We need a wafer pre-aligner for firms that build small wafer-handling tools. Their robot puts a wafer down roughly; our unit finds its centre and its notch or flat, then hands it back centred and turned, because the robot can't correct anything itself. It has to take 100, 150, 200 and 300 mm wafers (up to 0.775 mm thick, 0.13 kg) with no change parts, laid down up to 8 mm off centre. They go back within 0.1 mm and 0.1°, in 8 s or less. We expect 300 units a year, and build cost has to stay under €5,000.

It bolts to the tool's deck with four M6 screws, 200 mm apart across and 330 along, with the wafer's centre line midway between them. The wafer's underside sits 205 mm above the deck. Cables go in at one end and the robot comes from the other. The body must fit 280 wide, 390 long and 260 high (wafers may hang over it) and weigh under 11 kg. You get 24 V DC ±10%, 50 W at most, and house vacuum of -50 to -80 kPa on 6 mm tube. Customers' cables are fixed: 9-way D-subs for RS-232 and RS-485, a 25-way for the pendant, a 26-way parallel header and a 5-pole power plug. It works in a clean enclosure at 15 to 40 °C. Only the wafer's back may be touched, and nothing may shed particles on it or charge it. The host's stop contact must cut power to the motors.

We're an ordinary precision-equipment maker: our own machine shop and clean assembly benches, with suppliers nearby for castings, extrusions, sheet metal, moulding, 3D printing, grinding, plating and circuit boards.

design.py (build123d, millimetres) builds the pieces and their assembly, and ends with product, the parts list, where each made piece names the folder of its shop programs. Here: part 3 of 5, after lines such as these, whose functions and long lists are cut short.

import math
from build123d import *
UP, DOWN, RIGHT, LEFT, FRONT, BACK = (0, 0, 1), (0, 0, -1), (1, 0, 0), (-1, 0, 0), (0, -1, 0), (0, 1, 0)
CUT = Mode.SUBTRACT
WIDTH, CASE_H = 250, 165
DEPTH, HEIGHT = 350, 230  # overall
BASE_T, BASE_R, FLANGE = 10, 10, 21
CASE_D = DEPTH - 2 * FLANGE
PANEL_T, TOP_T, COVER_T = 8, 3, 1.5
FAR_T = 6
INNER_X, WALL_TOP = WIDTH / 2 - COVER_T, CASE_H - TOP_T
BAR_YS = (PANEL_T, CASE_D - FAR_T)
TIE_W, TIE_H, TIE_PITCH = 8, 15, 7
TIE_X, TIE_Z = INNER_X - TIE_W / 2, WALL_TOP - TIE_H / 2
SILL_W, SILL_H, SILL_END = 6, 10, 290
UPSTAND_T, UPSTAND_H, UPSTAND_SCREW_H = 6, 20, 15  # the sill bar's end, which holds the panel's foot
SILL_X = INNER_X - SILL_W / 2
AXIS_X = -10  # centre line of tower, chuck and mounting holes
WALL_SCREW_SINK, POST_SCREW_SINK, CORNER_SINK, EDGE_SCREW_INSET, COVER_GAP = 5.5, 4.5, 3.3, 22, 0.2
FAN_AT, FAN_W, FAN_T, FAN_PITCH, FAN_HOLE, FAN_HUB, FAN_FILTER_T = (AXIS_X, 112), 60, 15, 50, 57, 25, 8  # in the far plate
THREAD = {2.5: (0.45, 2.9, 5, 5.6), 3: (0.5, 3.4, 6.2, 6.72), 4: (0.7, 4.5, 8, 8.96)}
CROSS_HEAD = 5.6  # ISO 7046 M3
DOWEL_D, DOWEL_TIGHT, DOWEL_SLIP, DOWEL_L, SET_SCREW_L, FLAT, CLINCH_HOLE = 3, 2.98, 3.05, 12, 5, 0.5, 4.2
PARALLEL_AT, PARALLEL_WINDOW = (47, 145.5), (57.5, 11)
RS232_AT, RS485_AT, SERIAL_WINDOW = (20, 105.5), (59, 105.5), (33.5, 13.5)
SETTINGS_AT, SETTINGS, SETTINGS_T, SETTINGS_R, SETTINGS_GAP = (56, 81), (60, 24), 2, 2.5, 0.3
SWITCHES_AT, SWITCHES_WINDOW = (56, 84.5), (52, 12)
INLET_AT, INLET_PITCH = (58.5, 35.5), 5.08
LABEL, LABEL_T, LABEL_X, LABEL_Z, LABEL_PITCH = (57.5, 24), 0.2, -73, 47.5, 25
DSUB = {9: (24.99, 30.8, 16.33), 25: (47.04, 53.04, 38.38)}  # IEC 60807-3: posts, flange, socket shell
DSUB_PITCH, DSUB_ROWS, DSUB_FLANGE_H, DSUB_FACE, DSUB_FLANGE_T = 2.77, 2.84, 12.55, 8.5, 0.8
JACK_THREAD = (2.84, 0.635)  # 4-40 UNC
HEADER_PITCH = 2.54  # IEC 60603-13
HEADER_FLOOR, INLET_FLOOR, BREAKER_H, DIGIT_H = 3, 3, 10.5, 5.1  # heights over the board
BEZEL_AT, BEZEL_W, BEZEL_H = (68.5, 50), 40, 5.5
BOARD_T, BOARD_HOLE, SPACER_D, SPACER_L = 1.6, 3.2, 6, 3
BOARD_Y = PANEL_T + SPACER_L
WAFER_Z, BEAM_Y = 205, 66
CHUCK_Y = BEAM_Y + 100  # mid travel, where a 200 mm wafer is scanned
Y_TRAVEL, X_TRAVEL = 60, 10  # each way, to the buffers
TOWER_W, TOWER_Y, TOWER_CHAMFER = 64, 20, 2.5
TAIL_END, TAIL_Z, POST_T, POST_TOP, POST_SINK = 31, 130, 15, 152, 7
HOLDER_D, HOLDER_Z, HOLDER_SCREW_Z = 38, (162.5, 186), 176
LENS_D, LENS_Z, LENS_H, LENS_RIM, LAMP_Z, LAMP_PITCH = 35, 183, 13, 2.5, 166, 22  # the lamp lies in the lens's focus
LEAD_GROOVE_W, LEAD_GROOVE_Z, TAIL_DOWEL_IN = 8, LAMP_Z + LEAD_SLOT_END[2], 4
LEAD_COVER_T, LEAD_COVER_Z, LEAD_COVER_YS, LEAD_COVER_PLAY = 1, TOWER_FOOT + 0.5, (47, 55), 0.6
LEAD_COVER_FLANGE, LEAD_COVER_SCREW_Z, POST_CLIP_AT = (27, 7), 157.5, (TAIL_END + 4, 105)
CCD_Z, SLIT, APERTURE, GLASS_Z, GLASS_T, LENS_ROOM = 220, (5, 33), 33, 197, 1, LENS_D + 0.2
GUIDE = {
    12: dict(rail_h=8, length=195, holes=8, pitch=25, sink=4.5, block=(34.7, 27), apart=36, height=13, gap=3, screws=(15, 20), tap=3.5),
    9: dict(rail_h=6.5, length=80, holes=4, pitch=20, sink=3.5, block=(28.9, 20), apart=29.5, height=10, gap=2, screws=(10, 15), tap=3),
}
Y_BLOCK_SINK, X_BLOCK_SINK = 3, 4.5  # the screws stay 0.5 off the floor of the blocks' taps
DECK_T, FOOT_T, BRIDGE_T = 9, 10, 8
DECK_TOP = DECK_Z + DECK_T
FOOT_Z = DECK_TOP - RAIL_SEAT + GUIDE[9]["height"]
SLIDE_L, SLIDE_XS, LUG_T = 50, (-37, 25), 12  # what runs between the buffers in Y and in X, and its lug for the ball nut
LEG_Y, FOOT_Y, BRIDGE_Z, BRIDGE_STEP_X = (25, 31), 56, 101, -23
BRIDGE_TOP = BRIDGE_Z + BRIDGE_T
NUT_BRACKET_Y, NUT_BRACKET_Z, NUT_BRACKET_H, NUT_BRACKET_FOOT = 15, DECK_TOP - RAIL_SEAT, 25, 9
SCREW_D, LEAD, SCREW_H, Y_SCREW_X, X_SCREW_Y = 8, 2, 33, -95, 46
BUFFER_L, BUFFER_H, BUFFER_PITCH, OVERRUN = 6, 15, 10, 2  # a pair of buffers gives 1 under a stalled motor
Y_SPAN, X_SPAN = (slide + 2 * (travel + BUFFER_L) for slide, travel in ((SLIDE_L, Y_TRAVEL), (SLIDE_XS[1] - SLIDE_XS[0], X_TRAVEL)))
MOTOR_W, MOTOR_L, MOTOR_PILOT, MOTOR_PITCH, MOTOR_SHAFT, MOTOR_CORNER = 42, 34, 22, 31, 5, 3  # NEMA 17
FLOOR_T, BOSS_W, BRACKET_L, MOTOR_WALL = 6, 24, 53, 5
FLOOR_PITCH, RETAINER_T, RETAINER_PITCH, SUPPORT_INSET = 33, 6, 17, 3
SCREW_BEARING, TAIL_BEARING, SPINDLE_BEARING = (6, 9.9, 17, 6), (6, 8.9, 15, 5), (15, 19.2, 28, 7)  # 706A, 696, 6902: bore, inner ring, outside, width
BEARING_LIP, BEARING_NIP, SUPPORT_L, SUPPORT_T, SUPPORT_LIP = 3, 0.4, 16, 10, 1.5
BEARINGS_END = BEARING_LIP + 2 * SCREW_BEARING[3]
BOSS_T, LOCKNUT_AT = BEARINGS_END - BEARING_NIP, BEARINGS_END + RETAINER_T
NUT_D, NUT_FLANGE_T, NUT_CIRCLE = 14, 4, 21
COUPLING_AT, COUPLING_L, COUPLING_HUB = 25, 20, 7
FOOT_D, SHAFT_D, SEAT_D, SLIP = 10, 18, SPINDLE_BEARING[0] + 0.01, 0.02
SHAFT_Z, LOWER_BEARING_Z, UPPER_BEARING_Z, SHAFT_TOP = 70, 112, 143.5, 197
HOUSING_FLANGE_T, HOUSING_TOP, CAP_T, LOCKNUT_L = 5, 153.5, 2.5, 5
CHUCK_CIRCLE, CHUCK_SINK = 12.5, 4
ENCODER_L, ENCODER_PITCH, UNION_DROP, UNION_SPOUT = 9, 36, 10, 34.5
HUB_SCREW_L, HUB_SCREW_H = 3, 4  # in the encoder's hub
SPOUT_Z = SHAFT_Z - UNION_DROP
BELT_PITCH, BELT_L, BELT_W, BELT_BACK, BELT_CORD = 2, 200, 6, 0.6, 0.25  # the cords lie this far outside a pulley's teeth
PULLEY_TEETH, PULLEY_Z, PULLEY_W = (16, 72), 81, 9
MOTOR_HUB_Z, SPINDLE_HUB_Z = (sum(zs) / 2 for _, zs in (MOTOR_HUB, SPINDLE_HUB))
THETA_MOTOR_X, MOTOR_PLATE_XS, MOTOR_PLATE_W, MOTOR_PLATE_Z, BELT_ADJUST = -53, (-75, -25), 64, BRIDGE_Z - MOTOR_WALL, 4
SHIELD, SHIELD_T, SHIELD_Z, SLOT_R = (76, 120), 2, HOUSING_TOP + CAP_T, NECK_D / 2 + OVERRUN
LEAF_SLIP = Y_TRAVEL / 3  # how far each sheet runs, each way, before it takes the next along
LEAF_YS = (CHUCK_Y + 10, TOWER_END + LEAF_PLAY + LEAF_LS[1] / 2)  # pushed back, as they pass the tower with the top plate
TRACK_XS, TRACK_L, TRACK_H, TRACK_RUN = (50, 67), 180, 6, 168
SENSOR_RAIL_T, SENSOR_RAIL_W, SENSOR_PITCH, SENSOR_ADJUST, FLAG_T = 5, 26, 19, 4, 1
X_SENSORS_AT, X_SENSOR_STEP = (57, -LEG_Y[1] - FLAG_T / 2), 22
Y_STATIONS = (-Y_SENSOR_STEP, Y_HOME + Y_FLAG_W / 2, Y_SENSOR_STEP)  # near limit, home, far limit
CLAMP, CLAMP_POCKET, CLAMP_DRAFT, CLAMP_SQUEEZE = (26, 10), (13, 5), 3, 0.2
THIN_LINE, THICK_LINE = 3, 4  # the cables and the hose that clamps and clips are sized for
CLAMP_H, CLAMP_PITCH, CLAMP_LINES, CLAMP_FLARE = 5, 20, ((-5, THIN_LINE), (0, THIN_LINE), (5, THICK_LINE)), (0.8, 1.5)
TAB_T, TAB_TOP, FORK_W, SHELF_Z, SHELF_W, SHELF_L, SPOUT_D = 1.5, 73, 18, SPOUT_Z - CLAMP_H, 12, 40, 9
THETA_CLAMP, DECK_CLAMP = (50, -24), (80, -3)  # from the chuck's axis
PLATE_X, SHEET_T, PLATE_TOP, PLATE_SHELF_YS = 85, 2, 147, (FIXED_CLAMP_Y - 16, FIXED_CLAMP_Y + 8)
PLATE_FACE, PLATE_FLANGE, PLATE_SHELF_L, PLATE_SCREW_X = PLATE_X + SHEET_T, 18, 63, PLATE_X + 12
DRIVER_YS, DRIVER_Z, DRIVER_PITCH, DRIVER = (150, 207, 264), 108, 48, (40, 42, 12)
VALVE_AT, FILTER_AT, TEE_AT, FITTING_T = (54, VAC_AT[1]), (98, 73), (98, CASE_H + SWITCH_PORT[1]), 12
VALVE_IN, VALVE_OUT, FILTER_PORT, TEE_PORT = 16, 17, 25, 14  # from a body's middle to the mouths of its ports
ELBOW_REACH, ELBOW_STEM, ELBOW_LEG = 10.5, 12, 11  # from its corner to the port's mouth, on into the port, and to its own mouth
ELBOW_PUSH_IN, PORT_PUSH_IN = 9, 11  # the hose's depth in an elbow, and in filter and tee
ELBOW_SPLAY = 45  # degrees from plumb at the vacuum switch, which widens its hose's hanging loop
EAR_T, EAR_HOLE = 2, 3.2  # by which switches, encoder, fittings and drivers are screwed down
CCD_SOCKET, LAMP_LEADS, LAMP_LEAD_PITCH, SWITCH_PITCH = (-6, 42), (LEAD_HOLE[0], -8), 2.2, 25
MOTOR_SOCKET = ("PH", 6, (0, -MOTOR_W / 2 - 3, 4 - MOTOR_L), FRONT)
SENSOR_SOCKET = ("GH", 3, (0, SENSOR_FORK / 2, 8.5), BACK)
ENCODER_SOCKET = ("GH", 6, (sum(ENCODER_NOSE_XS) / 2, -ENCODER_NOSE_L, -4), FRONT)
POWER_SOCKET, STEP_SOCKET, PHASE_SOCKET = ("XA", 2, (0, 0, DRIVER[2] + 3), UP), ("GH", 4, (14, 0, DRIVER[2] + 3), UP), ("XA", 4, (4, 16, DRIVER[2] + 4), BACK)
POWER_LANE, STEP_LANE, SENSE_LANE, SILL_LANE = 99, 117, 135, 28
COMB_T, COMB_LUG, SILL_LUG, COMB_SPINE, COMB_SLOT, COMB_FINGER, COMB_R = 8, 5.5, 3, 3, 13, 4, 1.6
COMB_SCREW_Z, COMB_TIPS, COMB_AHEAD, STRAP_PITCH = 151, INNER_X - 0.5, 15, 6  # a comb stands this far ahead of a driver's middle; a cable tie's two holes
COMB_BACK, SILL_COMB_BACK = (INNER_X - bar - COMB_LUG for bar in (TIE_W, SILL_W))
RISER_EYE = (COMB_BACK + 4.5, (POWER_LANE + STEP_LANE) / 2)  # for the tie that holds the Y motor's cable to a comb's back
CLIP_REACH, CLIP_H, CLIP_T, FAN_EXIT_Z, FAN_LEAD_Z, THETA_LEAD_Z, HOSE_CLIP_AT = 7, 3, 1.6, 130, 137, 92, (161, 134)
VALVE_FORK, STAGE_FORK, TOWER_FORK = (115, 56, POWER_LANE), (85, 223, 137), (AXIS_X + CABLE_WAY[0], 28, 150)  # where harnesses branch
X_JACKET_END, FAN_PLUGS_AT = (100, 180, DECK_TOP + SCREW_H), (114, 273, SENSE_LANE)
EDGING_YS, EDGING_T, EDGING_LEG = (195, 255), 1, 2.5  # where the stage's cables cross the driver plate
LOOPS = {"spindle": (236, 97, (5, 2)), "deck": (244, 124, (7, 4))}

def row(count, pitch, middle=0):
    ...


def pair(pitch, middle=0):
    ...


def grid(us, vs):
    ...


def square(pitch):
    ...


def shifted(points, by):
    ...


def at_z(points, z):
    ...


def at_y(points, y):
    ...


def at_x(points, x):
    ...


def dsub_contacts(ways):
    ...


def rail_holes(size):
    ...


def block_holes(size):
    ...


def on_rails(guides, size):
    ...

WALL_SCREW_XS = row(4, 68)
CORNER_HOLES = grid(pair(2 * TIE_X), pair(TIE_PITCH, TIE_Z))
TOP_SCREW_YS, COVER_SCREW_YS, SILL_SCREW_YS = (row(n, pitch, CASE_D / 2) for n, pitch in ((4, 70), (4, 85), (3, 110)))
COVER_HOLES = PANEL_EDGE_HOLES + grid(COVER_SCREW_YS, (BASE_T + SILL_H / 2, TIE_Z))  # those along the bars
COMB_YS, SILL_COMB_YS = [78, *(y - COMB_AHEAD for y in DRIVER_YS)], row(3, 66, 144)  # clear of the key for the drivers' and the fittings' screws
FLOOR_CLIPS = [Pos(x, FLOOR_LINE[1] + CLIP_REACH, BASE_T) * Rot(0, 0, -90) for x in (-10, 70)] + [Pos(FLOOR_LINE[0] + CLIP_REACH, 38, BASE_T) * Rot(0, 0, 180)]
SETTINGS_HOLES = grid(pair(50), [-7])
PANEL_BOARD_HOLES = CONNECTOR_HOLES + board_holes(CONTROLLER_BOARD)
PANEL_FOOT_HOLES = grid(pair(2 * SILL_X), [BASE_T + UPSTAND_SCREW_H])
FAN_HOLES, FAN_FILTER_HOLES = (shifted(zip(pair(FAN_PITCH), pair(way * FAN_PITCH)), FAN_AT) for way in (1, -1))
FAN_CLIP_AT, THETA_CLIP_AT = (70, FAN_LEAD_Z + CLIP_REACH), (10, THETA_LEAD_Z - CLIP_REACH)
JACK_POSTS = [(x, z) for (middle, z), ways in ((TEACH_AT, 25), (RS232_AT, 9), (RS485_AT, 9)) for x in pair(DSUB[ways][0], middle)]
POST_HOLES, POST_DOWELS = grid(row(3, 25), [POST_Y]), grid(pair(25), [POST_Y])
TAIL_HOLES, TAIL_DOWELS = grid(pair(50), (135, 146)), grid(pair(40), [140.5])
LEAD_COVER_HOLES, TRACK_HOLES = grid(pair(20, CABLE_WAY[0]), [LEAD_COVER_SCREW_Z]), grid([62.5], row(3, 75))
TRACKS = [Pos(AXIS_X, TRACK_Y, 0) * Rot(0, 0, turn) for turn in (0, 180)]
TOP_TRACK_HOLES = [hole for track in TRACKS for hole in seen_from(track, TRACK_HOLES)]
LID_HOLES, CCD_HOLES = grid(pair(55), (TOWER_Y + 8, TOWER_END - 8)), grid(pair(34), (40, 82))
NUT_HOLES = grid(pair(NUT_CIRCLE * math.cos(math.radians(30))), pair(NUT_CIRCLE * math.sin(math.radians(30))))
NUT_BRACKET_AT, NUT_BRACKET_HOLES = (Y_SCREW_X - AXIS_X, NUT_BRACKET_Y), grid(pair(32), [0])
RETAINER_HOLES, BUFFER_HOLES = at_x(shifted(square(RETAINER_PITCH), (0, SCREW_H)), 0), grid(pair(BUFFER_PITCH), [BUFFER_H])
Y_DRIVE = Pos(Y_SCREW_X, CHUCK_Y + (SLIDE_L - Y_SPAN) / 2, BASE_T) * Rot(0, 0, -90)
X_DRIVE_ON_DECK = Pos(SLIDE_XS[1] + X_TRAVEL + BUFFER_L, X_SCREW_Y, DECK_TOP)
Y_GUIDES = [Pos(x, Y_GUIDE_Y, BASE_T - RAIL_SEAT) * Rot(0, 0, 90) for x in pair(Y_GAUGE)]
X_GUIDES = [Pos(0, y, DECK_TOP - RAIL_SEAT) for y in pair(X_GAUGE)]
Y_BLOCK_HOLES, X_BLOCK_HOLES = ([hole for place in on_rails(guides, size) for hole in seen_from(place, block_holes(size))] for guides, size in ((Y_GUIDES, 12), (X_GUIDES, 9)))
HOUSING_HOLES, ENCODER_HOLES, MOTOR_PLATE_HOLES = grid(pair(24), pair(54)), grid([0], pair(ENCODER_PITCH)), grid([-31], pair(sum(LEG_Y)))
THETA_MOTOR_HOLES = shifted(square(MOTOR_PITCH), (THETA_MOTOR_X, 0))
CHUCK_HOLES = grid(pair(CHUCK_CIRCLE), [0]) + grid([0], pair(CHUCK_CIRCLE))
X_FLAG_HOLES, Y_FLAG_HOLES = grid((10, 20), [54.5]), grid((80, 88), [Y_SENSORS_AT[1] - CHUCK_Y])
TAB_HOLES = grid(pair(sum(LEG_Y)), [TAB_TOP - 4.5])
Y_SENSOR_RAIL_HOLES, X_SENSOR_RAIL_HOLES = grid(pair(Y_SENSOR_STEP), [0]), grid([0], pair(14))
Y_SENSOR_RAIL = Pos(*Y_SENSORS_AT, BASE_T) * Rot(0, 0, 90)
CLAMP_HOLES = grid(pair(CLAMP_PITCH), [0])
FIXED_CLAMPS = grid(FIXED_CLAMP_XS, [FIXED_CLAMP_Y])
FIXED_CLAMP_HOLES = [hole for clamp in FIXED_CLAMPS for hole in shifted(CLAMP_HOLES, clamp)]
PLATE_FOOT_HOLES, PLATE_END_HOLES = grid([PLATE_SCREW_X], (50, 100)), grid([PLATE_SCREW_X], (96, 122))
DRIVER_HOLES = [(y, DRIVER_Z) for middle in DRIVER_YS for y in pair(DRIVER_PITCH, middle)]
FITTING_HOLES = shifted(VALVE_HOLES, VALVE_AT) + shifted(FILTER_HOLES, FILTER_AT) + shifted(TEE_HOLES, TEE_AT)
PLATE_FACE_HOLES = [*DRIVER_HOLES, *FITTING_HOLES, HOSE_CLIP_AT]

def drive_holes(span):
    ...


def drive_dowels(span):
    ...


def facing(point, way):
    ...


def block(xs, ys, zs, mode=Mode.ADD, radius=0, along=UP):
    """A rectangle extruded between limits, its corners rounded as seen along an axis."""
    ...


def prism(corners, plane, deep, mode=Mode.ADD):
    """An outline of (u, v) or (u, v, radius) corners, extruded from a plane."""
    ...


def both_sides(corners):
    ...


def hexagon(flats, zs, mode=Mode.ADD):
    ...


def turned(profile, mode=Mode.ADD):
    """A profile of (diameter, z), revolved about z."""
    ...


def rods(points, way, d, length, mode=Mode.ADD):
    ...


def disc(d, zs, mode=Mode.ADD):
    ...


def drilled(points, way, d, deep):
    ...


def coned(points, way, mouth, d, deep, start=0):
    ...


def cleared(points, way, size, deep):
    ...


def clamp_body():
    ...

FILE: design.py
def make_cable_clamp():
    """One half, moulded; z = 0 is the parting, where the lines lie. The grooves are a little shallow, so that they grip, and flared at both ends."""
    body = clamp_body()
    with BuildPart() as clamp:
        add(body)
        with BuildSketch(Plane.XY.offset(-CLAMP_H)):
            RectangleRounded(*CLAMP_POCKET, 1)
        extrude(amount=1.3, taper=CLAMP_DRAFT, mode=CUT)
        fillet(clamp.faces().filter_by(Plane.XY).sort_by(Axis.Z)[1].edges(), 0.7)
        for x, d in CLAMP_LINES:
            drilled([(x, -CLAMP[1] / 2, CLAMP_SQUEEZE)], BACK, d, CLAMP[1])
            for y, way in zip(pair(CLAMP[1]), (BACK, FRONT)):
                coned([(x, y, CLAMP_SQUEEZE)], way, d + CLAMP_FLARE[0], d, CLAMP_FLARE[1])
        cleared(at_z(CLAMP_HOLES, 0), DOWN, 3, CLAMP_H)
    return clamp.part


def comb_slots(back, *lanes):
    """A slot for each lane, open toward the side cover; its cable tie passes two holes through the spine."""
    for z in lanes:
        block((back + COMB_SPINE, COMB_TIPS + 2 * COMB_R), pair(COMB_SLOT, z), pair(COMB_T), CUT, COMB_R)
        cleared([(back, hole, 0) for hole in pair(STRAP_PITCH, z)], RIGHT, 3, COMB_SPINE)


def make_cable_comb():
    """Hangs under the right tie bar and carries the three lanes. x and y are the product's x and z."""
    side, under, low, top = INNER_X - TIE_W, WALL_TOP - TIE_H, POWER_LANE - COMB_SLOT / 2 - COMB_FINGER, COMB_SCREW_Z + 5
    with BuildPart() as comb:
        prism([(COMB_BACK, low, 2), (COMB_TIPS, low, 2), (COMB_TIPS, under), (side + 3.4, under), (side + 3.4, under - 2, COMB_R), (side, under - 2, COMB_R),
               (side, top), (COMB_BACK, top, 1)], Plane.XY.offset(-COMB_T / 2), COMB_T)
        comb_slots(COMB_BACK, POWER_LANE, STEP_LANE, SENSE_LANE)
        cleared([(*RISER_EYE, -COMB_T / 2)], UP, 3, COMB_T)
        cleared([(COMB_BACK, COMB_SCREW_Z, 0)], RIGHT, 3, COMB_LUG)
    return comb.part


def make_sill_comb():
    """Stands beside the right sill bar and keeps the Y switches' wires under the passing X motor. x and y are the product's x and z."""
    side, foot, (low, hook) = INNER_X - SILL_W, BASE_T + COVER_GAP, pair(COMB_SLOT, SILL_LANE)
    lug, top = side - SILL_LUG, hook + COMB_FINGER
    with BuildPart() as comb:
        prism([(lug, foot), (side, foot), (side, hook), (COMB_TIPS, hook), (COMB_TIPS, top), (SILL_COMB_BACK, top, 2), (SILL_COMB_BACK, low, 2),
               (lug, low - (lug - SILL_COMB_BACK), 2)], Plane.XY.offset(-COMB_T / 2), COMB_T)
        comb_slots(SILL_COMB_BACK, SILL_LANE)
        cleared([(lug, BASE_T + SILL_H / 2, 0)], RIGHT, 3, SILL_LUG)
    return comb.part


def make_edge_guard():
    """z = 0 is the sheet's edge."""
    with BuildPart() as guard:
        block(pair(SHEET_T + 2 * EDGING_T), EDGING_YS, (-EDGING_LEG, EDGING_T), radius=0.8, along=FRONT)
        block(pair(SHEET_T), EDGING_YS, (-EDGING_LEG, 0), CUT)
    return guard.part


def p_clip(d):
    with BuildPart() as clip:
        block((-3.5, CLIP_REACH), pair(7), (0, CLIP_T))
        rods([(CLIP_REACH, -3.5, CLIP_H)], BACK, d + 1.8, 7)
        drilled([(CLIP_REACH, -3.5, CLIP_H)], BACK, d, 7)
        disc(EAR_HOLE, (0, CLIP_T), CUT)
    return clip.part


# ---------------------------------------------------------------- fasteners
def shank(size, length):
    return [(0, -length), (0.77 * size, -length), (size, 0.12 * size - length)]


def cap_screw(size, length):
    head, key = {3: (5.5, 2.5), 4: (7, 3)}[size]
    with BuildPart() as screw:
        turned(shank(size, length) + [(size, 0), (head, 0), (head, 0.9 * size), (0.9 * head, size), (0, size)])
        hexagon(key, (0.45 * size, size), CUT)
    return screw.part


def button_screw(length):
    with BuildPart() as screw:
        with BuildSketch(Plane.XZ):
            with BuildLine():
                Polyline((1.3, 1.65), (0, 1.65), *[(d / 2, z) for d, z in shank(3, length)], (1.5, 0), (2.85, 0), (2.85, 0.25))
                RadiusArc((2.85, 0.25), (1.3, 1.65), -3.3)
            make_face()
        revolve(axis=Axis.Z)
        hexagon(2, (0.6, 1.65), CUT)
    return screw.part


def countersunk_screw(size, length):
    head = THREAD[size][3]
    with BuildPart() as screw:
        turned(shank(size, length) + [(size, (size - head) / 2), (head, 0), (0, 0)])
        hexagon(size - 1, (-0.44 * size, 0), CUT)
    return screw.part


def cross_screw(length):
    with BuildPart() as screw:
        turned(shank(3, length) + [(3, (3 - CROSS_HEAD) / 2), (CROSS_HEAD, 0), (0, 0)])
        for plane in (Plane.XZ, Plane.YZ):
            prism(both_sides([(0.5, -1.7), (1.6, 0)]), plane.offset(-0.4), 0.8, CUT)
    return screw.part


def grub_screw(length):
    with BuildPart() as screw:
        turned(shank(3, length) + [(3, 0), (0, 0)])
        hexagon(1.5, (-2, 0), CUT)
    return screw.part


def dowel_pin(length):
    with BuildPart() as dowel:
        disc(DOWEL_D, (0, length))
        chamfer(dowel.edges().filter_by(GeomType.CIRCLE), 0.3)
    return dowel.part


def o_ring(bore, cord):
    with BuildPart() as seal:
        Torus((bore + cord) / 2, cord / 2)
    return seal.part


def make_nylon_insert_nut():
    with BuildPart() as nut:
        hexagon(5.5, (0, 2.4))
        turned([(0, 2.4), (5.2, 2.4), (4.4, 4), (0, 4)])
        disc(3, (0, 4), CUT)
    return nut.part


def make_clinch_nut():
    with BuildPart() as nut:
        turned([(3, -0.9), (CLINCH_HOLE, -0.9), (CLINCH_HOLE, 0), (6.3, 0), (6.3, 1.5), (3, 1.5)])
    return nut.part


# ---------------------------------------------------------------- places
def on(points, way, frame=Location()):
    """Places at these points, with z (a screw's head) toward way."""
    return [frame * facing(point, way).location for point in points]


def on_panel(at, y=0):
    return facing((at[0], y, at[1]), FRONT).location


def on_board(at, high=0):
    return on_panel(at, BOARD_Y - high)


def on_plate(at):
    return facing((PLATE_FACE, *at), RIGHT).location


def on_axis(z):
    return STAGE * Pos(0, 0, z)


def in_beam(z):
    return TOWER * Pos(0, BEAM_Y, z)


def on_screw(drive, along, way=RIGHT):
    return drive * Plane((along, 0, SCREW_H), x_dir=UP, z_dir=way).location


STAGE, TOWER, FLIP = Pos(AXIS_X, CHUCK_Y, 0), Pos(AXIS_X, 0, 0), Rot(180, 0, 0)
X_DRIVE = STAGE * X_DRIVE_ON_DECK
X_SENSOR_RAIL = STAGE * Pos(*X_SENSORS_AT, DECK_TOP)
THETA_MOTOR_AT, FITTING_X = STAGE * Pos(THETA_MOTOR_X, 0, 0), PLATE_FACE + FITTING_T / 2
DECK_LINES_Z, FIXED_LINES_Z = DECK_TOP + CLAMP_H, PLATE_TOP - SHEET_T - CLAMP_H


def drive_places(axis, drive, span, nut_at, nut_turn):
    nut, tail = on_screw(drive, nut_at) * Rot(0, 0, nut_turn), [on_screw(drive, -span - SUPPORT_INSET - TAIL_BEARING[3])]
    bearings = [on_screw(drive, along) for along in (BEARING_LIP, BEARING_LIP + SCREW_BEARING[3])]
    hubs = pair(COUPLING_L - COUPLING_HUB, COUPLING_AT + COUPLING_L / 2)
    return {
        f"{axis} ball nut": [nut],
        f"{axis} nut screw": on(at_z(NUT_HOLES, NUT_FLANGE_T), UP, nut),
        f"{axis} bearing inner ring": bearings,
        f"{axis} bearing outer ring": bearings,
        f"{axis} tail bearing inner ring": tail,
        f"{axis} tail bearing outer ring": tail,
        f"{axis} retainer screw": on(RETAINER_HOLES, LEFT, drive),
        f"{axis} motor screw": on(at_z(square(MOTOR_PITCH), MOTOR_WALL), UP, on_screw(drive, BRACKET_L, LEFT)),
        f"{axis} coupling screw": on([(along, 0, SCREW_H + MOTOR_SHAFT / 2 - FLAT + SET_SCREW_L) for along in hubs], UP, drive),
        f"{axis} bracket screw": on(at_z(drive_holes(span), FLOOR_T), UP, drive),
        f"{axis} bracket dowel": on(at_z(drive_dowels(span), -DOWEL_L / 2), UP, drive),
    }


def guide_places(axis, guides, size):
    rails, head = [STAGE * guide for guide in guides], GUIDE[size]["rail_h"] - GUIDE[size]["sink"]
    return {f"{axis} rail": rails, f"{axis} guide block": on_rails(rails, size), f"{axis} rail screw": [rail * Pos(x, 0, head) for rail in rails for x in rail_holes(size)]}


def switch_places(axis, rail, stations, slots, turn=0):
    return {
        f"{axis} limit switch": [rail * Pos(station, 0, SENSOR_RAIL_T) * Rot(0, 0, turn) for station in (stations[0], stations[-1])],
        f"{axis} switch screw": on(at_z(grid(stations, pair(SENSOR_PITCH)), SENSOR_RAIL_T + EAR_T), UP, rail),
        f"{axis} sensor rail screw": on(at_z(slots, SENSOR_RAIL_T), UP, rail),
    }


def turned_to(point, x_way, z_way):
    return Plane(point, x_dir=x_way, z_dir=z_way).location


def both_halves(place):
    return [place, place * FLIP]


AT = {
    # Case
    "Tie bar": [Pos(x, 0, TIE_Z) for x in pair(2 * TIE_X)],
    "Sill bar": [Pos(x, 0, BASE_T) for x in pair(2 * SILL_X)],

    "Side cover": on([(-WIDTH / 2, 0, 0), (INNER_X, 0, 0)], RIGHT),
    "Label": [on_panel((LABEL_X, z)) for z in row(3, LABEL_PITCH, LABEL_Z)],
    "Panel corner screw": on(at_y(CORNER_HOLES, CORNER_SINK), FRONT),
    "Far corner screw": on(at_y(CORNER_HOLES, CASE_D - CORNER_SINK), BACK),
    "Panel foot screw": on(at_y(PANEL_FOOT_HOLES, PANEL_T + UPSTAND_T), BACK),
    "Far foot screw": on(at_z(grid(WALL_SCREW_XS, [CASE_D - FAR_T / 2]), WALL_SCREW_SINK), DOWN),
    "Sill screw": on(at_z(grid(pair(2 * SILL_X), SILL_SCREW_YS), BASE_T + SILL_H), UP),
    "Left cover screw": on(at_x(COVER_HOLES, -WIDTH / 2), LEFT),
    "Right cover screw": on(at_x(COVER_HOLES, WIDTH / 2), RIGHT),
    "Top screw": on(at_z(grid(pair(2 * TIE_X), TOP_SCREW_YS), CASE_H), UP),
    "Leaf track": TRACKS,
    "Track screw": on(at_z(TOP_TRACK_HOLES, CASE_H), UP),
    "Track nut": on(at_z(TOP_TRACK_HOLES, WALL_TOP - TRACK_H), DOWN),
    "Settings screw": on(at_y(shifted(SETTINGS_HOLES, SETTINGS_AT), 0), FRONT),
    "Fan screw": on(at_y(FAN_HOLES, BAR_YS[1] - FAN_T), FRONT),
    "Fan filter screw": on(at_y(FAN_FILTER_HOLES, CASE_D + FAN_FILTER_T), BACK),
    # Tower
    "Post screw": on(at_z(POST_HOLES, POST_SCREW_SINK), DOWN, TOWER),
    "Post dowel": on(at_z(POST_DOWELS, BASE_T - DOWEL_L / 2), UP, TOWER),
    "Frame screw": on(at_y(TAIL_HOLES, TAIL_END + POST_T - POST_SINK), BACK, TOWER),
    "Frame dowel": on(at_y(TAIL_DOWELS, TAIL_END - TAIL_DOWEL_IN), BACK, TOWER),
    "Lead cover screw": on(at_y(LEAD_COVER_HOLES, TAIL_END + LEAD_COVER_T), BACK, TOWER),
    "Lid screw": on(at_z(LID_HOLES, HEIGHT), UP, TOWER),
    "CCD board screw": on(at_z(CCD_HOLES, CCD_Z + BOARD_T), UP, TOWER),
    "Lamp board screw": on([(x, 0, -BOARD_T) for x in pair(LAMP_PITCH)], DOWN, in_beam(LAMP_Z)),
    "Holder screw": on([(HOLDER_D / 2 - FLAT + SET_SCREW_L, 0, 0)], RIGHT, in_beam(HOLDER_SCREW_Z)),
    # Stages; of what both have, the first copy is Y's
    **guide_places("Y", Y_GUIDES, 12),
    **guide_places("X", X_GUIDES, 9),
    **drive_places("Y", Y_DRIVE, Y_SPAN, LUG_T / 2 - NUT_BRACKET_Y - Y_TRAVEL - BUFFER_L, 90),
    **drive_places("X", X_DRIVE, X_SPAN, LUG_T + X_TRAVEL + BUFFER_L - X_SPAN, 0),
    **switch_places("Y", Y_SENSOR_RAIL, Y_STATIONS, Y_SENSOR_RAIL_HOLES, 180),
    **switch_places("X", X_SENSOR_RAIL, pair(X_SENSOR_STEP), X_SENSOR_RAIL_HOLES),
    "Y home switch": [Y_SENSOR_RAIL * Pos(Y_STATIONS[1], 0, SENSOR_RAIL_T) * Rot(0, 0, 180)],
    "Y motor": [on_screw(Y_DRIVE, BRACKET_L, LEFT) * Rot(0, 0, 180)],
    "X motor": [on_screw(X_DRIVE, BRACKET_L, LEFT)],
    "Motor bracket": [Y_DRIVE, X_DRIVE],
    "Support block": [Y_DRIVE * Pos(-Y_SPAN, 0, 0), X_DRIVE * Pos(-X_SPAN, 0, 0)],
    "Bearing retainer": [on_screw(drive, BEARINGS_END) for drive in (Y_DRIVE, X_DRIVE)],
    "Screw collar": [on_screw(drive, BEARINGS_END) for drive in (Y_DRIVE, X_DRIVE)],
    "Screw locknut": [on_screw(drive, LOCKNUT_AT) for drive in (Y_DRIVE, X_DRIVE)],
    "Stage coupling": [on_screw(drive, COUPLING_AT) for drive in (Y_DRIVE, X_DRIVE)],
    "Buffer": [place for drive, span in ((Y_DRIVE, Y_SPAN), (X_DRIVE, X_SPAN)) for along, way in ((0, LEFT), (-span, RIGHT)) for place in on(at_x(BUFFER_HOLES, along), way, drive)],
    "Y carriage screw": on(at_z(Y_BLOCK_HOLES, DECK_TOP - Y_BLOCK_SINK), UP, STAGE),
    "X carriage screw": on(at_z(X_BLOCK_HOLES, FOOT_Z + FOOT_T - X_BLOCK_SINK), UP, STAGE),
    "Nut bracket screw": on(at_z(shifted(NUT_BRACKET_HOLES, NUT_BRACKET_AT), NUT_BRACKET_Z + NUT_BRACKET_FOOT), UP, STAGE),
    "Y flag screw": on(at_z(Y_FLAG_HOLES, DECK_TOP + FLAG_T), UP, STAGE),
    "X flag screw": on(at_y(X_FLAG_HOLES, -LEG_Y[1] - FLAG_T), FRONT, STAGE),
    # Spindle
    "Theta motor": [THETA_MOTOR_AT * Pos(0, 0, BRIDGE_Z) * FLIP],
    "Encoder": [on_axis(BRIDGE_Z) * Rot(0, 0, 90)],
    "Theta motor screw": on(at_z(THETA_MOTOR_HOLES, MOTOR_PLATE_Z), DOWN, STAGE),
    "Motor plate screw": on(at_z(MOTOR_PLATE_HOLES, BRIDGE_Z), UP, STAGE),
    "Pulley screw": on([(x + d / 2 - FLAT + SET_SCREW_L, 0, PULLEY_Z + z) for x, d, z in ((THETA_MOTOR_X, MOTOR_SHAFT, MOTOR_HUB_Z), (0, FOOT_D, SPINDLE_HUB_Z))], RIGHT, STAGE),
    "Encoder screw": on(at_z(ENCODER_HOLES, BRIDGE_Z - EAR_T), DOWN, STAGE),
    "Encoder hub screw": on([((FOOT_D - SLIP) / 2 + HUB_SCREW_L, 0, BRIDGE_Z - ENCODER_L + HUB_SCREW_H)], RIGHT, STAGE),
    "Tab screw": on(at_x(TAB_HOLES, SLIDE_XS[1] + TAB_T), RIGHT, STAGE),
    "Housing screw": on(at_z(HOUSING_HOLES, BRIDGE_TOP + HOUSING_FLANGE_T), UP, STAGE),
    "Spindle bearing inner ring": [on_axis(UPPER_BEARING_Z), on_axis(LOWER_BEARING_Z)],
    "Spindle bearing outer ring": [on_axis(UPPER_BEARING_Z), on_axis(LOWER_BEARING_Z)],
    "Spindle cap screw": on(at_z(square(MOTOR_PITCH), SHIELD_Z + SHIELD_T), UP, STAGE),
    "Chuck screw": on(at_z(CHUCK_HOLES, WAFER_Z - CHUCK_SINK), UP, STAGE),
    # Panel
    "Board spacer": [on_board(hole) for hole in PANEL_BOARD_HOLES],
    "Board screw": on(at_y(PANEL_BOARD_HOLES, BOARD_Y + BOARD_T), BACK),
    "Jack post": [on_board(at, DSUB_FACE) for at in JACK_POSTS],
    "RS232 pin": [on_board(at, DSUB_FACE) for at in shifted(dsub_contacts(9), RS232_AT)],
    "Header pin": [on_board(at, HEADER_FLOOR) for at in shifted(grid(row(13, HEADER_PITCH), pair(HEADER_PITCH)), PARALLEL_AT)],
    "Inlet pin": [on_board(at, INLET_FLOOR) for at in shifted(grid(row(5, INLET_PITCH), [-0.5]), INLET_AT)],
    "Setting switch": [on_board((x, SWITCHES_AT[1])) for x in pair(SWITCH_PITCH, SWITCHES_AT[0])],
    # Vacuum circuit, driver plate and what holds the lines
    "Vacuum switch": [Pos(*BEZEL_AT, CASE_H)],
    "Vacuum valve": [on_plate(VALVE_AT)],
    "Vacuum filter": [on_plate(FILTER_AT)],
    "Vacuum tee": [on_plate(TEE_AT)],
    "Motor driver": [on_plate((y, DRIVER_Z)) for y in DRIVER_YS],
    "Driver screw": on(at_x(DRIVER_HOLES, PLATE_FACE + EAR_T), RIGHT),
    "Fitting screw": on(at_x(FITTING_HOLES, PLATE_FACE + FITTING_T), RIGHT),
    "Plate clinch nut": on(at_x(PLATE_FACE_HOLES, PLATE_X), LEFT),
    "End clinch nut": on(at_y(PLATE_END_HOLES, BAR_YS[1] - SHEET_T), FRONT),
    "Shelf clinch nut": on(at_z(FIXED_CLAMP_HOLES, PLATE_TOP), UP),
    "Tab clinch nut": on(at_z(shifted(CLAMP_HOLES, THETA_CLAMP), SHELF_Z - TAB_T), DOWN, STAGE),
    "Plate foot screw": on(at_z(PLATE_FOOT_HOLES, BASE_T + SHEET_T), UP),
    "Plate end screw": on(at_y(PLATE_END_HOLES, CASE_D - CORNER_SINK), BACK),
    "Cable clamp": both_halves(STAGE * Pos(*THETA_CLAMP, SPOUT_Z) * Rot(0, 0, 180)) + both_halves(STAGE * Pos(*DECK_CLAMP, DECK_LINES_Z))
    + [half for clamp, turn in zip(FIXED_CLAMPS, (180, 0)) for half in both_halves(Pos(*clamp, FIXED_LINES_Z) * Rot(0, 0, turn))],
    "X clamp screw": on(at_z(shifted(CLAMP_HOLES, THETA_CLAMP), SPOUT_Z + CLAMP_H), UP, STAGE),
    "Y clamp screw": on(at_z(shifted(CLAMP_HOLES, DECK_CLAMP), DECK_LINES_Z + CLAMP_H), UP, STAGE),
    "Fixed clamp screw": on(at_z(FIXED_CLAMP_HOLES, FIXED_LINES_Z - CLAMP_H), DOWN),
    "Cable comb": [on_panel((0, 0), y) for y in COMB_YS],
    "Comb screw": on(at_x(grid(COMB_YS, [COMB_SCREW_Z]), COMB_BACK), LEFT),
    "Sill comb": [on_panel((0, 0), y) for y in SILL_COMB_YS],
    "Sill comb screw": on(at_x(grid(SILL_COMB_YS, [BASE_T + SILL_H / 2]), INNER_X - SILL_W - SILL_LUG), LEFT),
    "Cable clip": [*FLOOR_CLIPS, turned_to((PLATE_FACE, *HOSE_CLIP_AT), UP, RIGHT), TOWER * turned_to((-TOWER_W / 2, *POST_CLIP_AT), FRONT, LEFT)],
    "Lead clip": [STAGE * turned_to(*at_y([THETA_CLIP_AT], LEG_Y[1]), UP, BACK), turned_to(*at_y([FAN_CLIP_AT], BAR_YS[1]), DOWN, FRONT)],
    # At the rotary union, the valve, the filter, the vacuum switch and the tee
    "Plug-in elbow": [STAGE * turned_to((UNION_SPOUT + ELBOW_REACH, 0, SPOUT_Z), FRONT, LEFT),
                      turned_to((FITTING_X, VALVE_AT[0], VALVE_AT[1] - VALVE_OUT - ELBOW_REACH), BACK, UP),
                      turned_to((FITTING_X, FILTER_AT[0], FILTER_AT[1] - FILTER_PORT - ELBOW_REACH), FRONT, UP),
                      turned_to((FITTING_X, BEZEL_AT[1], TEE_AT[1]), DOWN, LEFT) * Rot(0, 0, ELBOW_SPLAY),
                      turned_to((FITTING_X, TEE_AT[0] - TEE_PORT - ELBOW_REACH, TEE_AT[1]), DOWN, BACK)],
}
AT["Clip screw"], AT["Lead clip screw"] = ([clip * Pos(0, 0, CLIP_T) for clip in AT[name]] for name in ("Cable clip", "Lead clip"))


# ---------------------------------------------------------------- words for product
def copies(*names):
    """All copies of these pieces; a name that ends in its number stands for itself."""
    return [copy for name in names for copy in ([name] if name.rpartition("-")[2].isdigit() else [f"{name}-{k + 1}" for k in range(len(AT.get(name, [0])))])]


def made(material, finish, *names, **more):
    return {name: {"folder": name.lower().replace(" ", "_"), "material": material, "finish": finish, **more} for name in names}


def standard(size, *names):
    return {name: {"bought": size, "finish": "stainless steel"} for name in names}


def bought(what, material, finish, grams=None, *threads, **more):
    words = {"bought": what, "material": material, "finish": finish, "grams": grams, "threads": threads, **more}
    return {word: value for word, value in words.items() if value}


def thread(male, d, pitch, start, end):
    return {"male": male, "d": d, "pitch": pitch, "from": start, "to": end}


def axial_thread(male, d, pitch, z0, z1):
    return thread(male, d, pitch, (0, 0, z0), (0, 0, z1))


def tapped_holes(points, z0, z1, d=3, pitch=0.5):
    return [thread(False, d, pitch, (*point, z0), (*point, z1)) for point in points]


def coupling_threads(outside, length, bores):
    return [thread(False, 3, 0.5, (outside / 2, 0, z), (bore / 2, 0, z)) for bore, z in zip(bores, pair(length - COUPLING_HUB, length / 2))]


def put(way, travel, *names):
    return {"put": [copy for name in names for copy in ([name] if name[0] == "@" else copies(name))], "from": way, "travel": travel}


def group(name, first, *steps):
    return {"group": name, "steps": [{"put": copies(*first)}, *steps]}


def y_move(to):
    """A long move of the Y axis, with the places to which it pushes the leaves."""
    lower, upper = (CHUCK_Y + to - math.copysign(n * LEAF_SLIP, to) - y for n, y in enumerate(LEAF_YS, 1))
    return {"y axis": to, "lower leaf": lower, "upper leaf": upper}


def buffers(k, end):
    """The pair on a stage's motor bracket (end 0) or support block (end 1)."""
    return [f"Buffer-{4 * k + 2 * end - n}" for n in (3, 2)]


def drive_steps(axis, k, toward, away):
    """Ball screw, bearings and motor of one stage; toward is the way to its motor."""
    def rings(n):
        return f"{axis} bearing inner ring-{n}", f"{axis} bearing outer ring-{n}"

    return [
        put(toward, 130, f"{axis} ball screw", f"{axis} ball nut"), put(toward, 14, f"{axis} nut screw"),
        put(away, 10, f"{axis} tail bearing inner ring", f"{axis} tail bearing outer ring"),
        group(f"{axis} support", [f"Support block-{k}"], put(toward, 12, *buffers(k, 1))),
        put(away, 15, f"@{axis} support"),
        group(f"{axis} bracket", [f"Motor bracket-{k}"], put(toward, 50, *rings(1)), put(toward, 50, *rings(2)), put(UP, 35, f"Bearing retainer-{k}"),
              put(away, 24, f"{axis} retainer screw"), put(away, 12, *buffers(k, 0))),
        put(toward, 35, f"@{axis} bracket"), put(UP, 60, f"{axis} bracket dowel"), *(put(UP, 20, screw) for screw in copies(f"{axis} bracket screw")),
        put(toward, 45, f"Screw collar-{k}"), put(toward, 45, f"Screw locknut-{k}"), put(toward, 40, f"Stage coupling-{k}"),
        put(toward, 25, f"{axis} motor", f"{axis} motor shaft"), put(away, 12, f"{axis} motor screw"), put(UP, 10, f"{axis} coupling screw"),
    ]


def drive_fixed(axis, k):
    return copies(f"Motor bracket-{k}", f"Support block-{k}", f"Bearing retainer-{k}", *buffers(k, 0), *buffers(k, 1),
                  *(f"{axis} {name}" for name in ("motor", "motor screw", "retainer screw", "bracket screw", "bracket dowel", "bearing outer ring", "tail bearing outer ring")))


def drive_turning(axis, k):
    return copies(*(f"{axis} {name}" for name in ("ball screw", "motor shaft", "coupling screw", "bearing inner ring", "tail bearing inner ring")),
                  f"Screw collar-{k}", f"Screw locknut-{k}", f"Stage coupling-{k}")


def stage_units(axis, size, span):
    guide = f"miniature ball guide size {size}, stainless, two standard blocks with end seals, cleanroom grease, rail {GUIDE[size]['length']}"
    screw = f"ball screw {SCREW_D} x {LEAD}, C5, {span + SUPPORT_INSET + BEARING_LIP} of thread, flanged nut with wipers, cleanroom grease"
    motor = "stepper motor NEMA 17 x 34, 1.8 deg, 24 V drive, 1 A, 0.26 N m, JST PH socket"
    bearing = "angular-contact ball bearing 706A, 6 x 17 x 6, matched face to face with light preload"
    rail_g, block_g, screw_g = {12: (120, 34, 81), 9: (29, 16, 47)}[size]
    top = GUIDE[size]["height"]
    return {
        f"{axis} rail": bought(guide, "stainless steel 440C", STEEL, rail_g),
        f"{axis} guide block": bought(guide, "stainless steel 440C", STEEL, block_g, *tapped_holes(block_holes(size), top, top - GUIDE[size]["tap"])),
        f"{axis} ball screw": bought(screw, "bearing steel 100Cr6", "steel", screw_g, axial_thread(True, 6, 0.75, COUPLING_AT - 0.6, LOCKNUT_AT - 2)),
        f"{axis} ball nut": bought(screw, "bearing steel 100Cr6", "steel", 21),
        f"{axis} motor": bought(motor, "steel", "black paint", 212, *tapped_holes(square(MOTOR_PITCH), 0, -4.5)),
        f"{axis} motor shaft": bought(motor, "steel", "steel", 8),
        f"{axis} bearing inner ring": bought(bearing, "bearing steel 100Cr6", "steel", 2),
        f"{axis} bearing outer ring": bought(bearing, "bearing steel 100Cr6", "steel", 4),
        f"{axis} tail bearing inner ring": {"bought": "BEARING 696"},
        f"{axis} tail bearing outer ring": {"bought": "BEARING 696"},
        f"{axis} limit switch": OPTICAL_SWITCH,
    }


def pulley_unit(k, bore, hub, grams):
    d, z = hub[0], sum(hub[1]) / 2
    return bought(f"timing pulley 2GT, {PULLEY_TEETH[k]} teeth, for a {BELT_W} mm belt, bore {bore}", "aluminium", "aluminium", grams, thread(False, 3, 0.5, (d / 2, 0, z), (bore / 2, 0, z)))


def dsub_unit(name, ways, kind):
    what, under = f"D-sub {ways}-way {kind}, straight, for boards", DSUB_FACE - DSUB_FLANGE_T
    return {f"{name} shell": bought(what, "steel", "nickel", ways / 5 + 1),
            f"{name} insert": bought(what, "PBT-GF30", "black plastic", ways / 4 + 2, *tapped_holes(grid(pair(DSUB[ways][0]), [0]), under, under - 6, *JACK_THREAD))}


def breaker_unit(name, amps):
    what = f"thermal circuit breaker 32 V DC {amps} A, push to reset, for boards"
    return {name: bought(what, "PBT-GF30", "black plastic", 3), f"{name} button": bought(what, "PBT-GF30", "white plastic", 0.1)}


ALU, ALU_SHEET, ANODISED, STAINLESS, STEEL = "aluminium 6061-T6", "aluminium 5052-H32", "anodised aluminium", "stainless steel 304", "stainless steel"
ACETAL, FREE_STAINLESS, PEEK, TUBE_BLUE = "acetal (POM)", "stainless steel 303", "PEEK ESD", "#3d7fd0 plastic"
SPRING_STEEL, ALLOY_STEEL = "stainless spring steel 301", "alloy steel 42CrMo4"
OPTICAL_SWITCH = bought("slotted optical switch 24 V 15 mA, 5 mm gap, JST GH socket", "PBT-GF30", "black plastic", 3)
THETA_MOTOR = "stepper motor NEMA 17 x 34, 0.9 deg, 24 V drive, 1 A, 0.24 N m, JST PH socket"
ENCODER, UNION = "through-bore encoder 5 V, 10000 lines with index, bore 10, JST GH socket", "rotary union M5 with gasket, push-in elbow for 4 mm tube, ball bearing, -100 kPa"
HEADER, INLET = "latched header 2 x 13, 2.54 pitch, straight", "plug-in terminal header, 5 poles, 5.08 pitch, 12 A"
DIGIT, BULKHEAD = "seven-segment LED digit 7.6 mm, red", "bulkhead push-in union for 6 mm tube"
VACUUM_SWITCH = "digital vacuum switch 24 V 40 mA, 0 to -101 kPa, JST PA socket, with panel adapter and 4 mm elbow"


# ---------------------------------------------------------------- wiring
def sensor_nets(*signals):
    return [net for signal in signals for net in ("+24V_LOGIC", signal, "GND")]


# The boards' headers, pin by pin
AXES, Y_SIGNALS, X_SIGNALS = "YXT", ("Y_NEAR", "Y_HOME", "Y_FAR"), ("X_LEFT", "X_RIGHT")
Y_SWITCH_NETS, VACUUM_NETS, FAN_NETS = sensor_nets(*Y_SIGNALS), sensor_nets("GRIPPED"), sensor_nets("TACHO")
STAGE_NETS = ["+5V", "ENC_A", "ENC_B", "ENC_Z", "GND", "GND", *sensor_nets(*X_SIGNALS), *FAN_NETS]
POWER_NETS = [*(net for axis in AXES for net in (f"+24V_{axis}", "GND")), "VALVE_A", "VALVE_B"]
STEP_NETS = [net for axis in AXES for net in (f"STEP_{axis}", f"DIR_{axis}", "DRIVE_ON", "GND")]
CCD_NETS, LAMP_NETS = ["+5V", "GND", "MCLK", "SH", "ICG", "GND", "VIDEO"], ["+5V", "LAMP_RETURN"]
LINK_NETS = ["+5V", "+5V", "GND", "GND", "TEACH_TX", "TEACH_RX", "HOST_TX", "HOST_RX", "BUS_TX", "BUS_RX", "BUS_DE", "GND", "SCK", "GND",
             "MOSI", "MISO", "CS", "IRQ", "ENC_A", "ENC_B", "ENC_Z", "GND", "STEP_Y", "STEP_X", "STEP_T", "GND"]

# What each load draws, in amps; Y, X and T are the motors' phases
AMPS = dict(sensor=0.015, encoder=0.05, fan=0.03, vacuum=0.04, valve=0.042, driver=0.43, signal=0.01, ccd=0.04, lamp=0.02, link=0.125, Y=1, X=1, T=0.25)
SENSOR_COLOURS, FAN_COLOURS = ("brown", "black", "blue"), ("red", "yellow", "black")  # plus, signal, minus
PLATE_UP, CASE_OPEN = "Plate foot screw-1", "Far corner screw-1"  # the steps after which the driver plate stands, and the case without its top and sides


def plane_on(copy, at, way):
    name, _, number = copy.rpartition("-")
    return Plane(AT[name][int(number) - 1] * facing(at, way).location)


def header(ref, board="Connector board", **more):
    return {"board": f"{board}-1", "ref": ref, **more}


def plug(copy, socket, **more):
    series, ways, at, out = socket
    mouth = plane_on(copy, at, out)
    return {"on": copy, "by": f"JST {series} {ways}", "at": mouth.origin, "out": mouth.z_dir, "row": mouth.x_dir, **more}


def port(copy, way, reach, deep=PORT_PUSH_IN, axis=FITTING_T / 2):
    """A hose's end, pushed home in a push-in port."""
    stop = plane_on(copy, (0, 0, axis), way).offset(reach - deep)
    return {"on": copy, "by": "fitting", "at": stop.origin, "out": stop.z_dir}


def elbow_port(k):
    return port(f"Plug-in elbow-{k}", RIGHT, ELBOW_LEG, ELBOW_PUSH_IN, 0)


def fan_plug(out, mates):
    return {"by": "JST SM 3", "at": FAN_PLUGS_AT, "out": out, "row": UP, "mates": mates, "after": CASE_OPEN}


def clipped(copy):
    bore = plane_on(copy, (CLIP_REACH, 0, CLIP_H), BACK)
    return {"by": copy, "at": bore.origin, "along": bore.z_dir, "after": copy}


def tied(copy, at, along=BACK):
    return {"tie": copy, "at": at, "along": along, "after": CASE_OPEN}


def lane_ties(lane, d):
    return {f"comb {k}": tied(f"Cable comb-{k}", (COMB_BACK + COMB_SPINE + d / 2, y, lane)) for k, y in enumerate(COMB_YS, 1)}


def along_combs(ys):
    """From the first comb straight on to the last."""
    return ["comb 1", *(word for k, (a, b) in enumerate(zip(ys, ys[1:]), 2) for word in (b - a, f"comb {k}"))]


def rolling_loop(line, loop, groove):
    """One line of a loop: its holds in the two clamps, and its way from the fixed one to the moving one."""
    length, middle_y, halves = LOOPS[loop]
    fixed, moving = (plane_on(f"Cable clamp-{k}", (CLAMP_LINES[groove][0], 0, 0), BACK).origin for k in halves)
    holds = {f"{line} {end}": {"by": f"Cable clamp-{k}", "at": at, "along": BACK, "after": f"Cable clamp-{k}"} for end, at, k in zip(("fixed", "moving"), (fixed, moving), halves)}
    middle, half = (fixed + moving) / 2, (fixed - moving) / 2
    bend = [(middle.X + half.X * math.cos(turn), middle_y - half.Z * math.sin(turn), middle.Z + half.Z * math.cos(turn)) for turn in map(math.radians, row(5, 36, 90))]
    return holds, [f"{line} fixed", length, *bend, f"{line} moving"]


def covered(cover, *via):
    return {"via": via, "cover": cover}


def wires(nets, first, to, size, colours, load):
    """From the board's pins, the first one on, to a plug's pins in turn."""
    return [[nets[first + k - 1], f"board.{first + k}", f"{to}.{k + 1}", f"{size} {colour}", AMPS[load]] for k, colour in enumerate(colours)]


def cores(nets, first, colours, load):
    return [[nets[first + k - 1], str(first + k), str(k + 1), colour, AMPS[load]] for k, colour in enumerate(colours)]


def phases(axis, pins="1346"):
    """A motor's two windings, from the driver's pins in turn."""
    return [[f"{axis}_{phase}", str(k), pin, colour, AMPS[axis]] for k, (phase, pin, colour) in enumerate(zip(("A+", "A-", "B+", "B-"), pins, ("black", "green", "red", "blue")), 1)]


def cable(kind, d, start, end, its_cores):
    return {"kind": kind, "d": d, "from": start, "to": end, "cores": its_cores}


def y_motor_cable():
    """Along the base behind the panel, up the first comb's back, square to the lanes, and over into its driver."""
    clips = {f"clip {k}": clipped(f"Cable clip-{k}") for k in (1, 2, 3)}
    riser = tied("Cable comb-1", (COMB_BACK - THICK_LINE / 2, COMB_YS[0], RISER_EYE[1]), UP)
    return {"name": "Y motor cable", "after": "Y flag screw-1",
            "ends": {"motor": plug("Y motor-1", MOTOR_SOCKET), "driver": plug("Motor driver-1", PHASE_SOCKET, after=PLATE_UP)},
            "holds": {**clips, "riser": riser},
            "runs": [["motor", 70, "clip 1", 80, "clip 2", 48, "clip 3", 122, (107, 71, 24), "riser", 110, (106, 118, 149), "driver"]],
            "cables": [cable("4x0.14 robot cable", THICK_LINE, "driver", "motor", phases("Y"))]}


def x_motor_cable():
    """By the deck's loop. Its jacket ends short of the motor, so that the cores turn into the plug clear of the driver plate's leg."""
    clamps, loop = rolling_loop("cable", "deck", 2)
    return {"name": "X motor cable", "after": "Cable clamp-3",
            "ends": {"driver": plug("Motor driver-2", PHASE_SOCKET, after=PLATE_UP), "motor": plug("X motor-1", MOTOR_SOCKET),
                     "jacket": {"by": "strip", "body": "y carriage", "at": X_JACKET_END, "along": RIGHT}},
            "holds": clamps,
            "runs": [["driver", 72, (86, 207, 146), *loop, 58, (76, 183, 50), "jacket"], covered("twisted", "jacket", 18, "motor")],
            "wires": [[net, f"jacket.{k}", f"motor.{pin}", f"0.14 mm2 {colour}", amps] for net, k, pin, colour, amps in phases("X")],
            "cables": [cable("4x0.14 robot cable", THICK_LINE, "driver", "jacket", phases("X", "1234"))]}

def theta_motor_cable():
    """By the spindle's loop, and round the X carriage's far leg."""
    clamps, loop = rolling_loop("cable", "spindle", 1)
    return {"name": "Theta motor cable", "after": "Plug-in elbow-1",
            "ends": {"driver": plug("Motor driver-3", PHASE_SOCKET, after=PLATE_UP), "motor": plug("Theta motor-1", MOTOR_SOCKET)},
            "holds": {**clamps, "clip": clipped("Lead clip-1")},
            "runs": [["driver", 137, (88, 262, 143), (46, 220, 144), *loop, 100, (40, 162, 67), (36, 190, 85), "clip", 86, (-50, 207, 120), "motor"]],
            "cables": [cable("4x0.08 robot cable", THIN_LINE, "driver", "motor", phases("T"))]}


def stage_harness():
    """Encoder and X switches, each by its loop, and the fan's plug. It is plugged in on the stage before the union tab covers the left switch."""
    (encoder_clamps, encoder_loop), (right_clamps, right_loop), (left_clamps, left_loop) = (
        rolling_loop(*line) for line in (("encoder", "spindle", 0), ("right", "deck", 1), ("left", "deck", 0)))
    switches = {side: plug(f"X limit switch-{k}", SENSOR_SOCKET, keyed=f"marker sleeve {X_SIGNALS[k - 1]}") for k, side in enumerate(("left", "right"), 1)}
    return {"name": "Stage harness", "after": "X sensor rail screw-1",
            "ends": {"board": header("J8", after=CASE_OPEN), "encoder": plug("Encoder-1", ENCODER_SOCKET), **switches, "fan": fan_plug(FRONT, "Fan lead.plug")},
            "holds": {**lane_ties(SENSE_LANE, 6.6), "comb 4": lane_ties(SENSE_LANE, 2)["comb 4"], "fork": {"at": STAGE_FORK, "along": LEFT},
                      **encoder_clamps, **right_clamps, **left_clamps},
            "runs": [["board", 64, *along_combs(COMB_YS[:3])], covered("twisted", "comb 3", COMB_YS[3] - COMB_YS[2], "comb 4", 12, "fan"),
                     covered("ties", "comb 3", 52, (109, 216, 136), "fork"),
                     ["fork", 79, *encoder_loop, 75, (45, 170, 76), "encoder"],
                     ["fork", 70, *left_loop, 80, (50, 184, 35), (36, 166, 39), "left"],
                     ["fork", 68, *right_loop, 94, (59, 188, 42), (46, 172, 48), "right"]],
            "wires": wires(STAGE_NETS, 13, "fan", "AWG26", FAN_COLOURS, "fan"),
            "cables": [cable("5x0.05 screened robot cable", THIN_LINE, "board", "encoder", cores(STAGE_NETS, 1, ("brown", "green", "yellow", "grey", "white", "screen"), "encoder")),
                       *(cable("3x0.08 robot cable", THIN_LINE, "board", side, cores(STAGE_NETS, first, SENSOR_COLOURS, "sensor")) for first, side in zip((7, 10), switches))]}


def fan_lead():
    return {"name": "Fan lead", "after": "Fan screw-1",
            "ends": {"fan": {"on": "Fan-1", "by": "lead", "at": (FAN_AT[0] + FAN_W / 2, BAR_YS[1] - CLIP_H, FAN_EXIT_Z), "out": RIGHT}, "plug": fan_plug(BACK, "Stage harness.fan")},
            "holds": {"clip": clipped("Lead clip-2")},
            "runs": [["fan", 51, "clip", 53, "plug"]],
            "cables": [cable("3x0.08 cable", THIN_LINE, "fan", "plug", cores(FAN_NETS, 1, FAN_COLOURS, "fan"))]}


def y_switch_harness():
    """Low along the right sill bar, under the passing X motor."""
    switches = {"near": "Y limit switch-1", "home": "Y home switch-1", "far": "Y limit switch-2"}
    return {"name": "Y switch harness", "after": CASE_OPEN,
            "ends": {"board": header("J7"), **{end: plug(copy, SENSOR_SOCKET, keyed=f"marker sleeve {signal}") for (end, copy), signal in zip(switches.items(), Y_SIGNALS)}},
            "holds": {f"comb {k}": tied(f"Sill comb-{k}", (SILL_COMB_BACK + COMB_SPINE + 2, y, SILL_LANE)) for k, y in enumerate(SILL_COMB_YS, 1)},
            "runs": [covered("braid", "board", 64, (108, 45, 35), *along_combs(SILL_COMB_YS)),
                     covered("twisted", "comb 1", 46, "near"), covered("twisted", "comb 3", 33, "home"), covered("twisted", "comb 3", 43, "far")],
            "wires": [wire for k, end in enumerate(switches) for wire in wires(Y_SWITCH_NETS, 1 + 3 * k, end, "AWG26", SENSOR_COLOURS, "sensor")]}
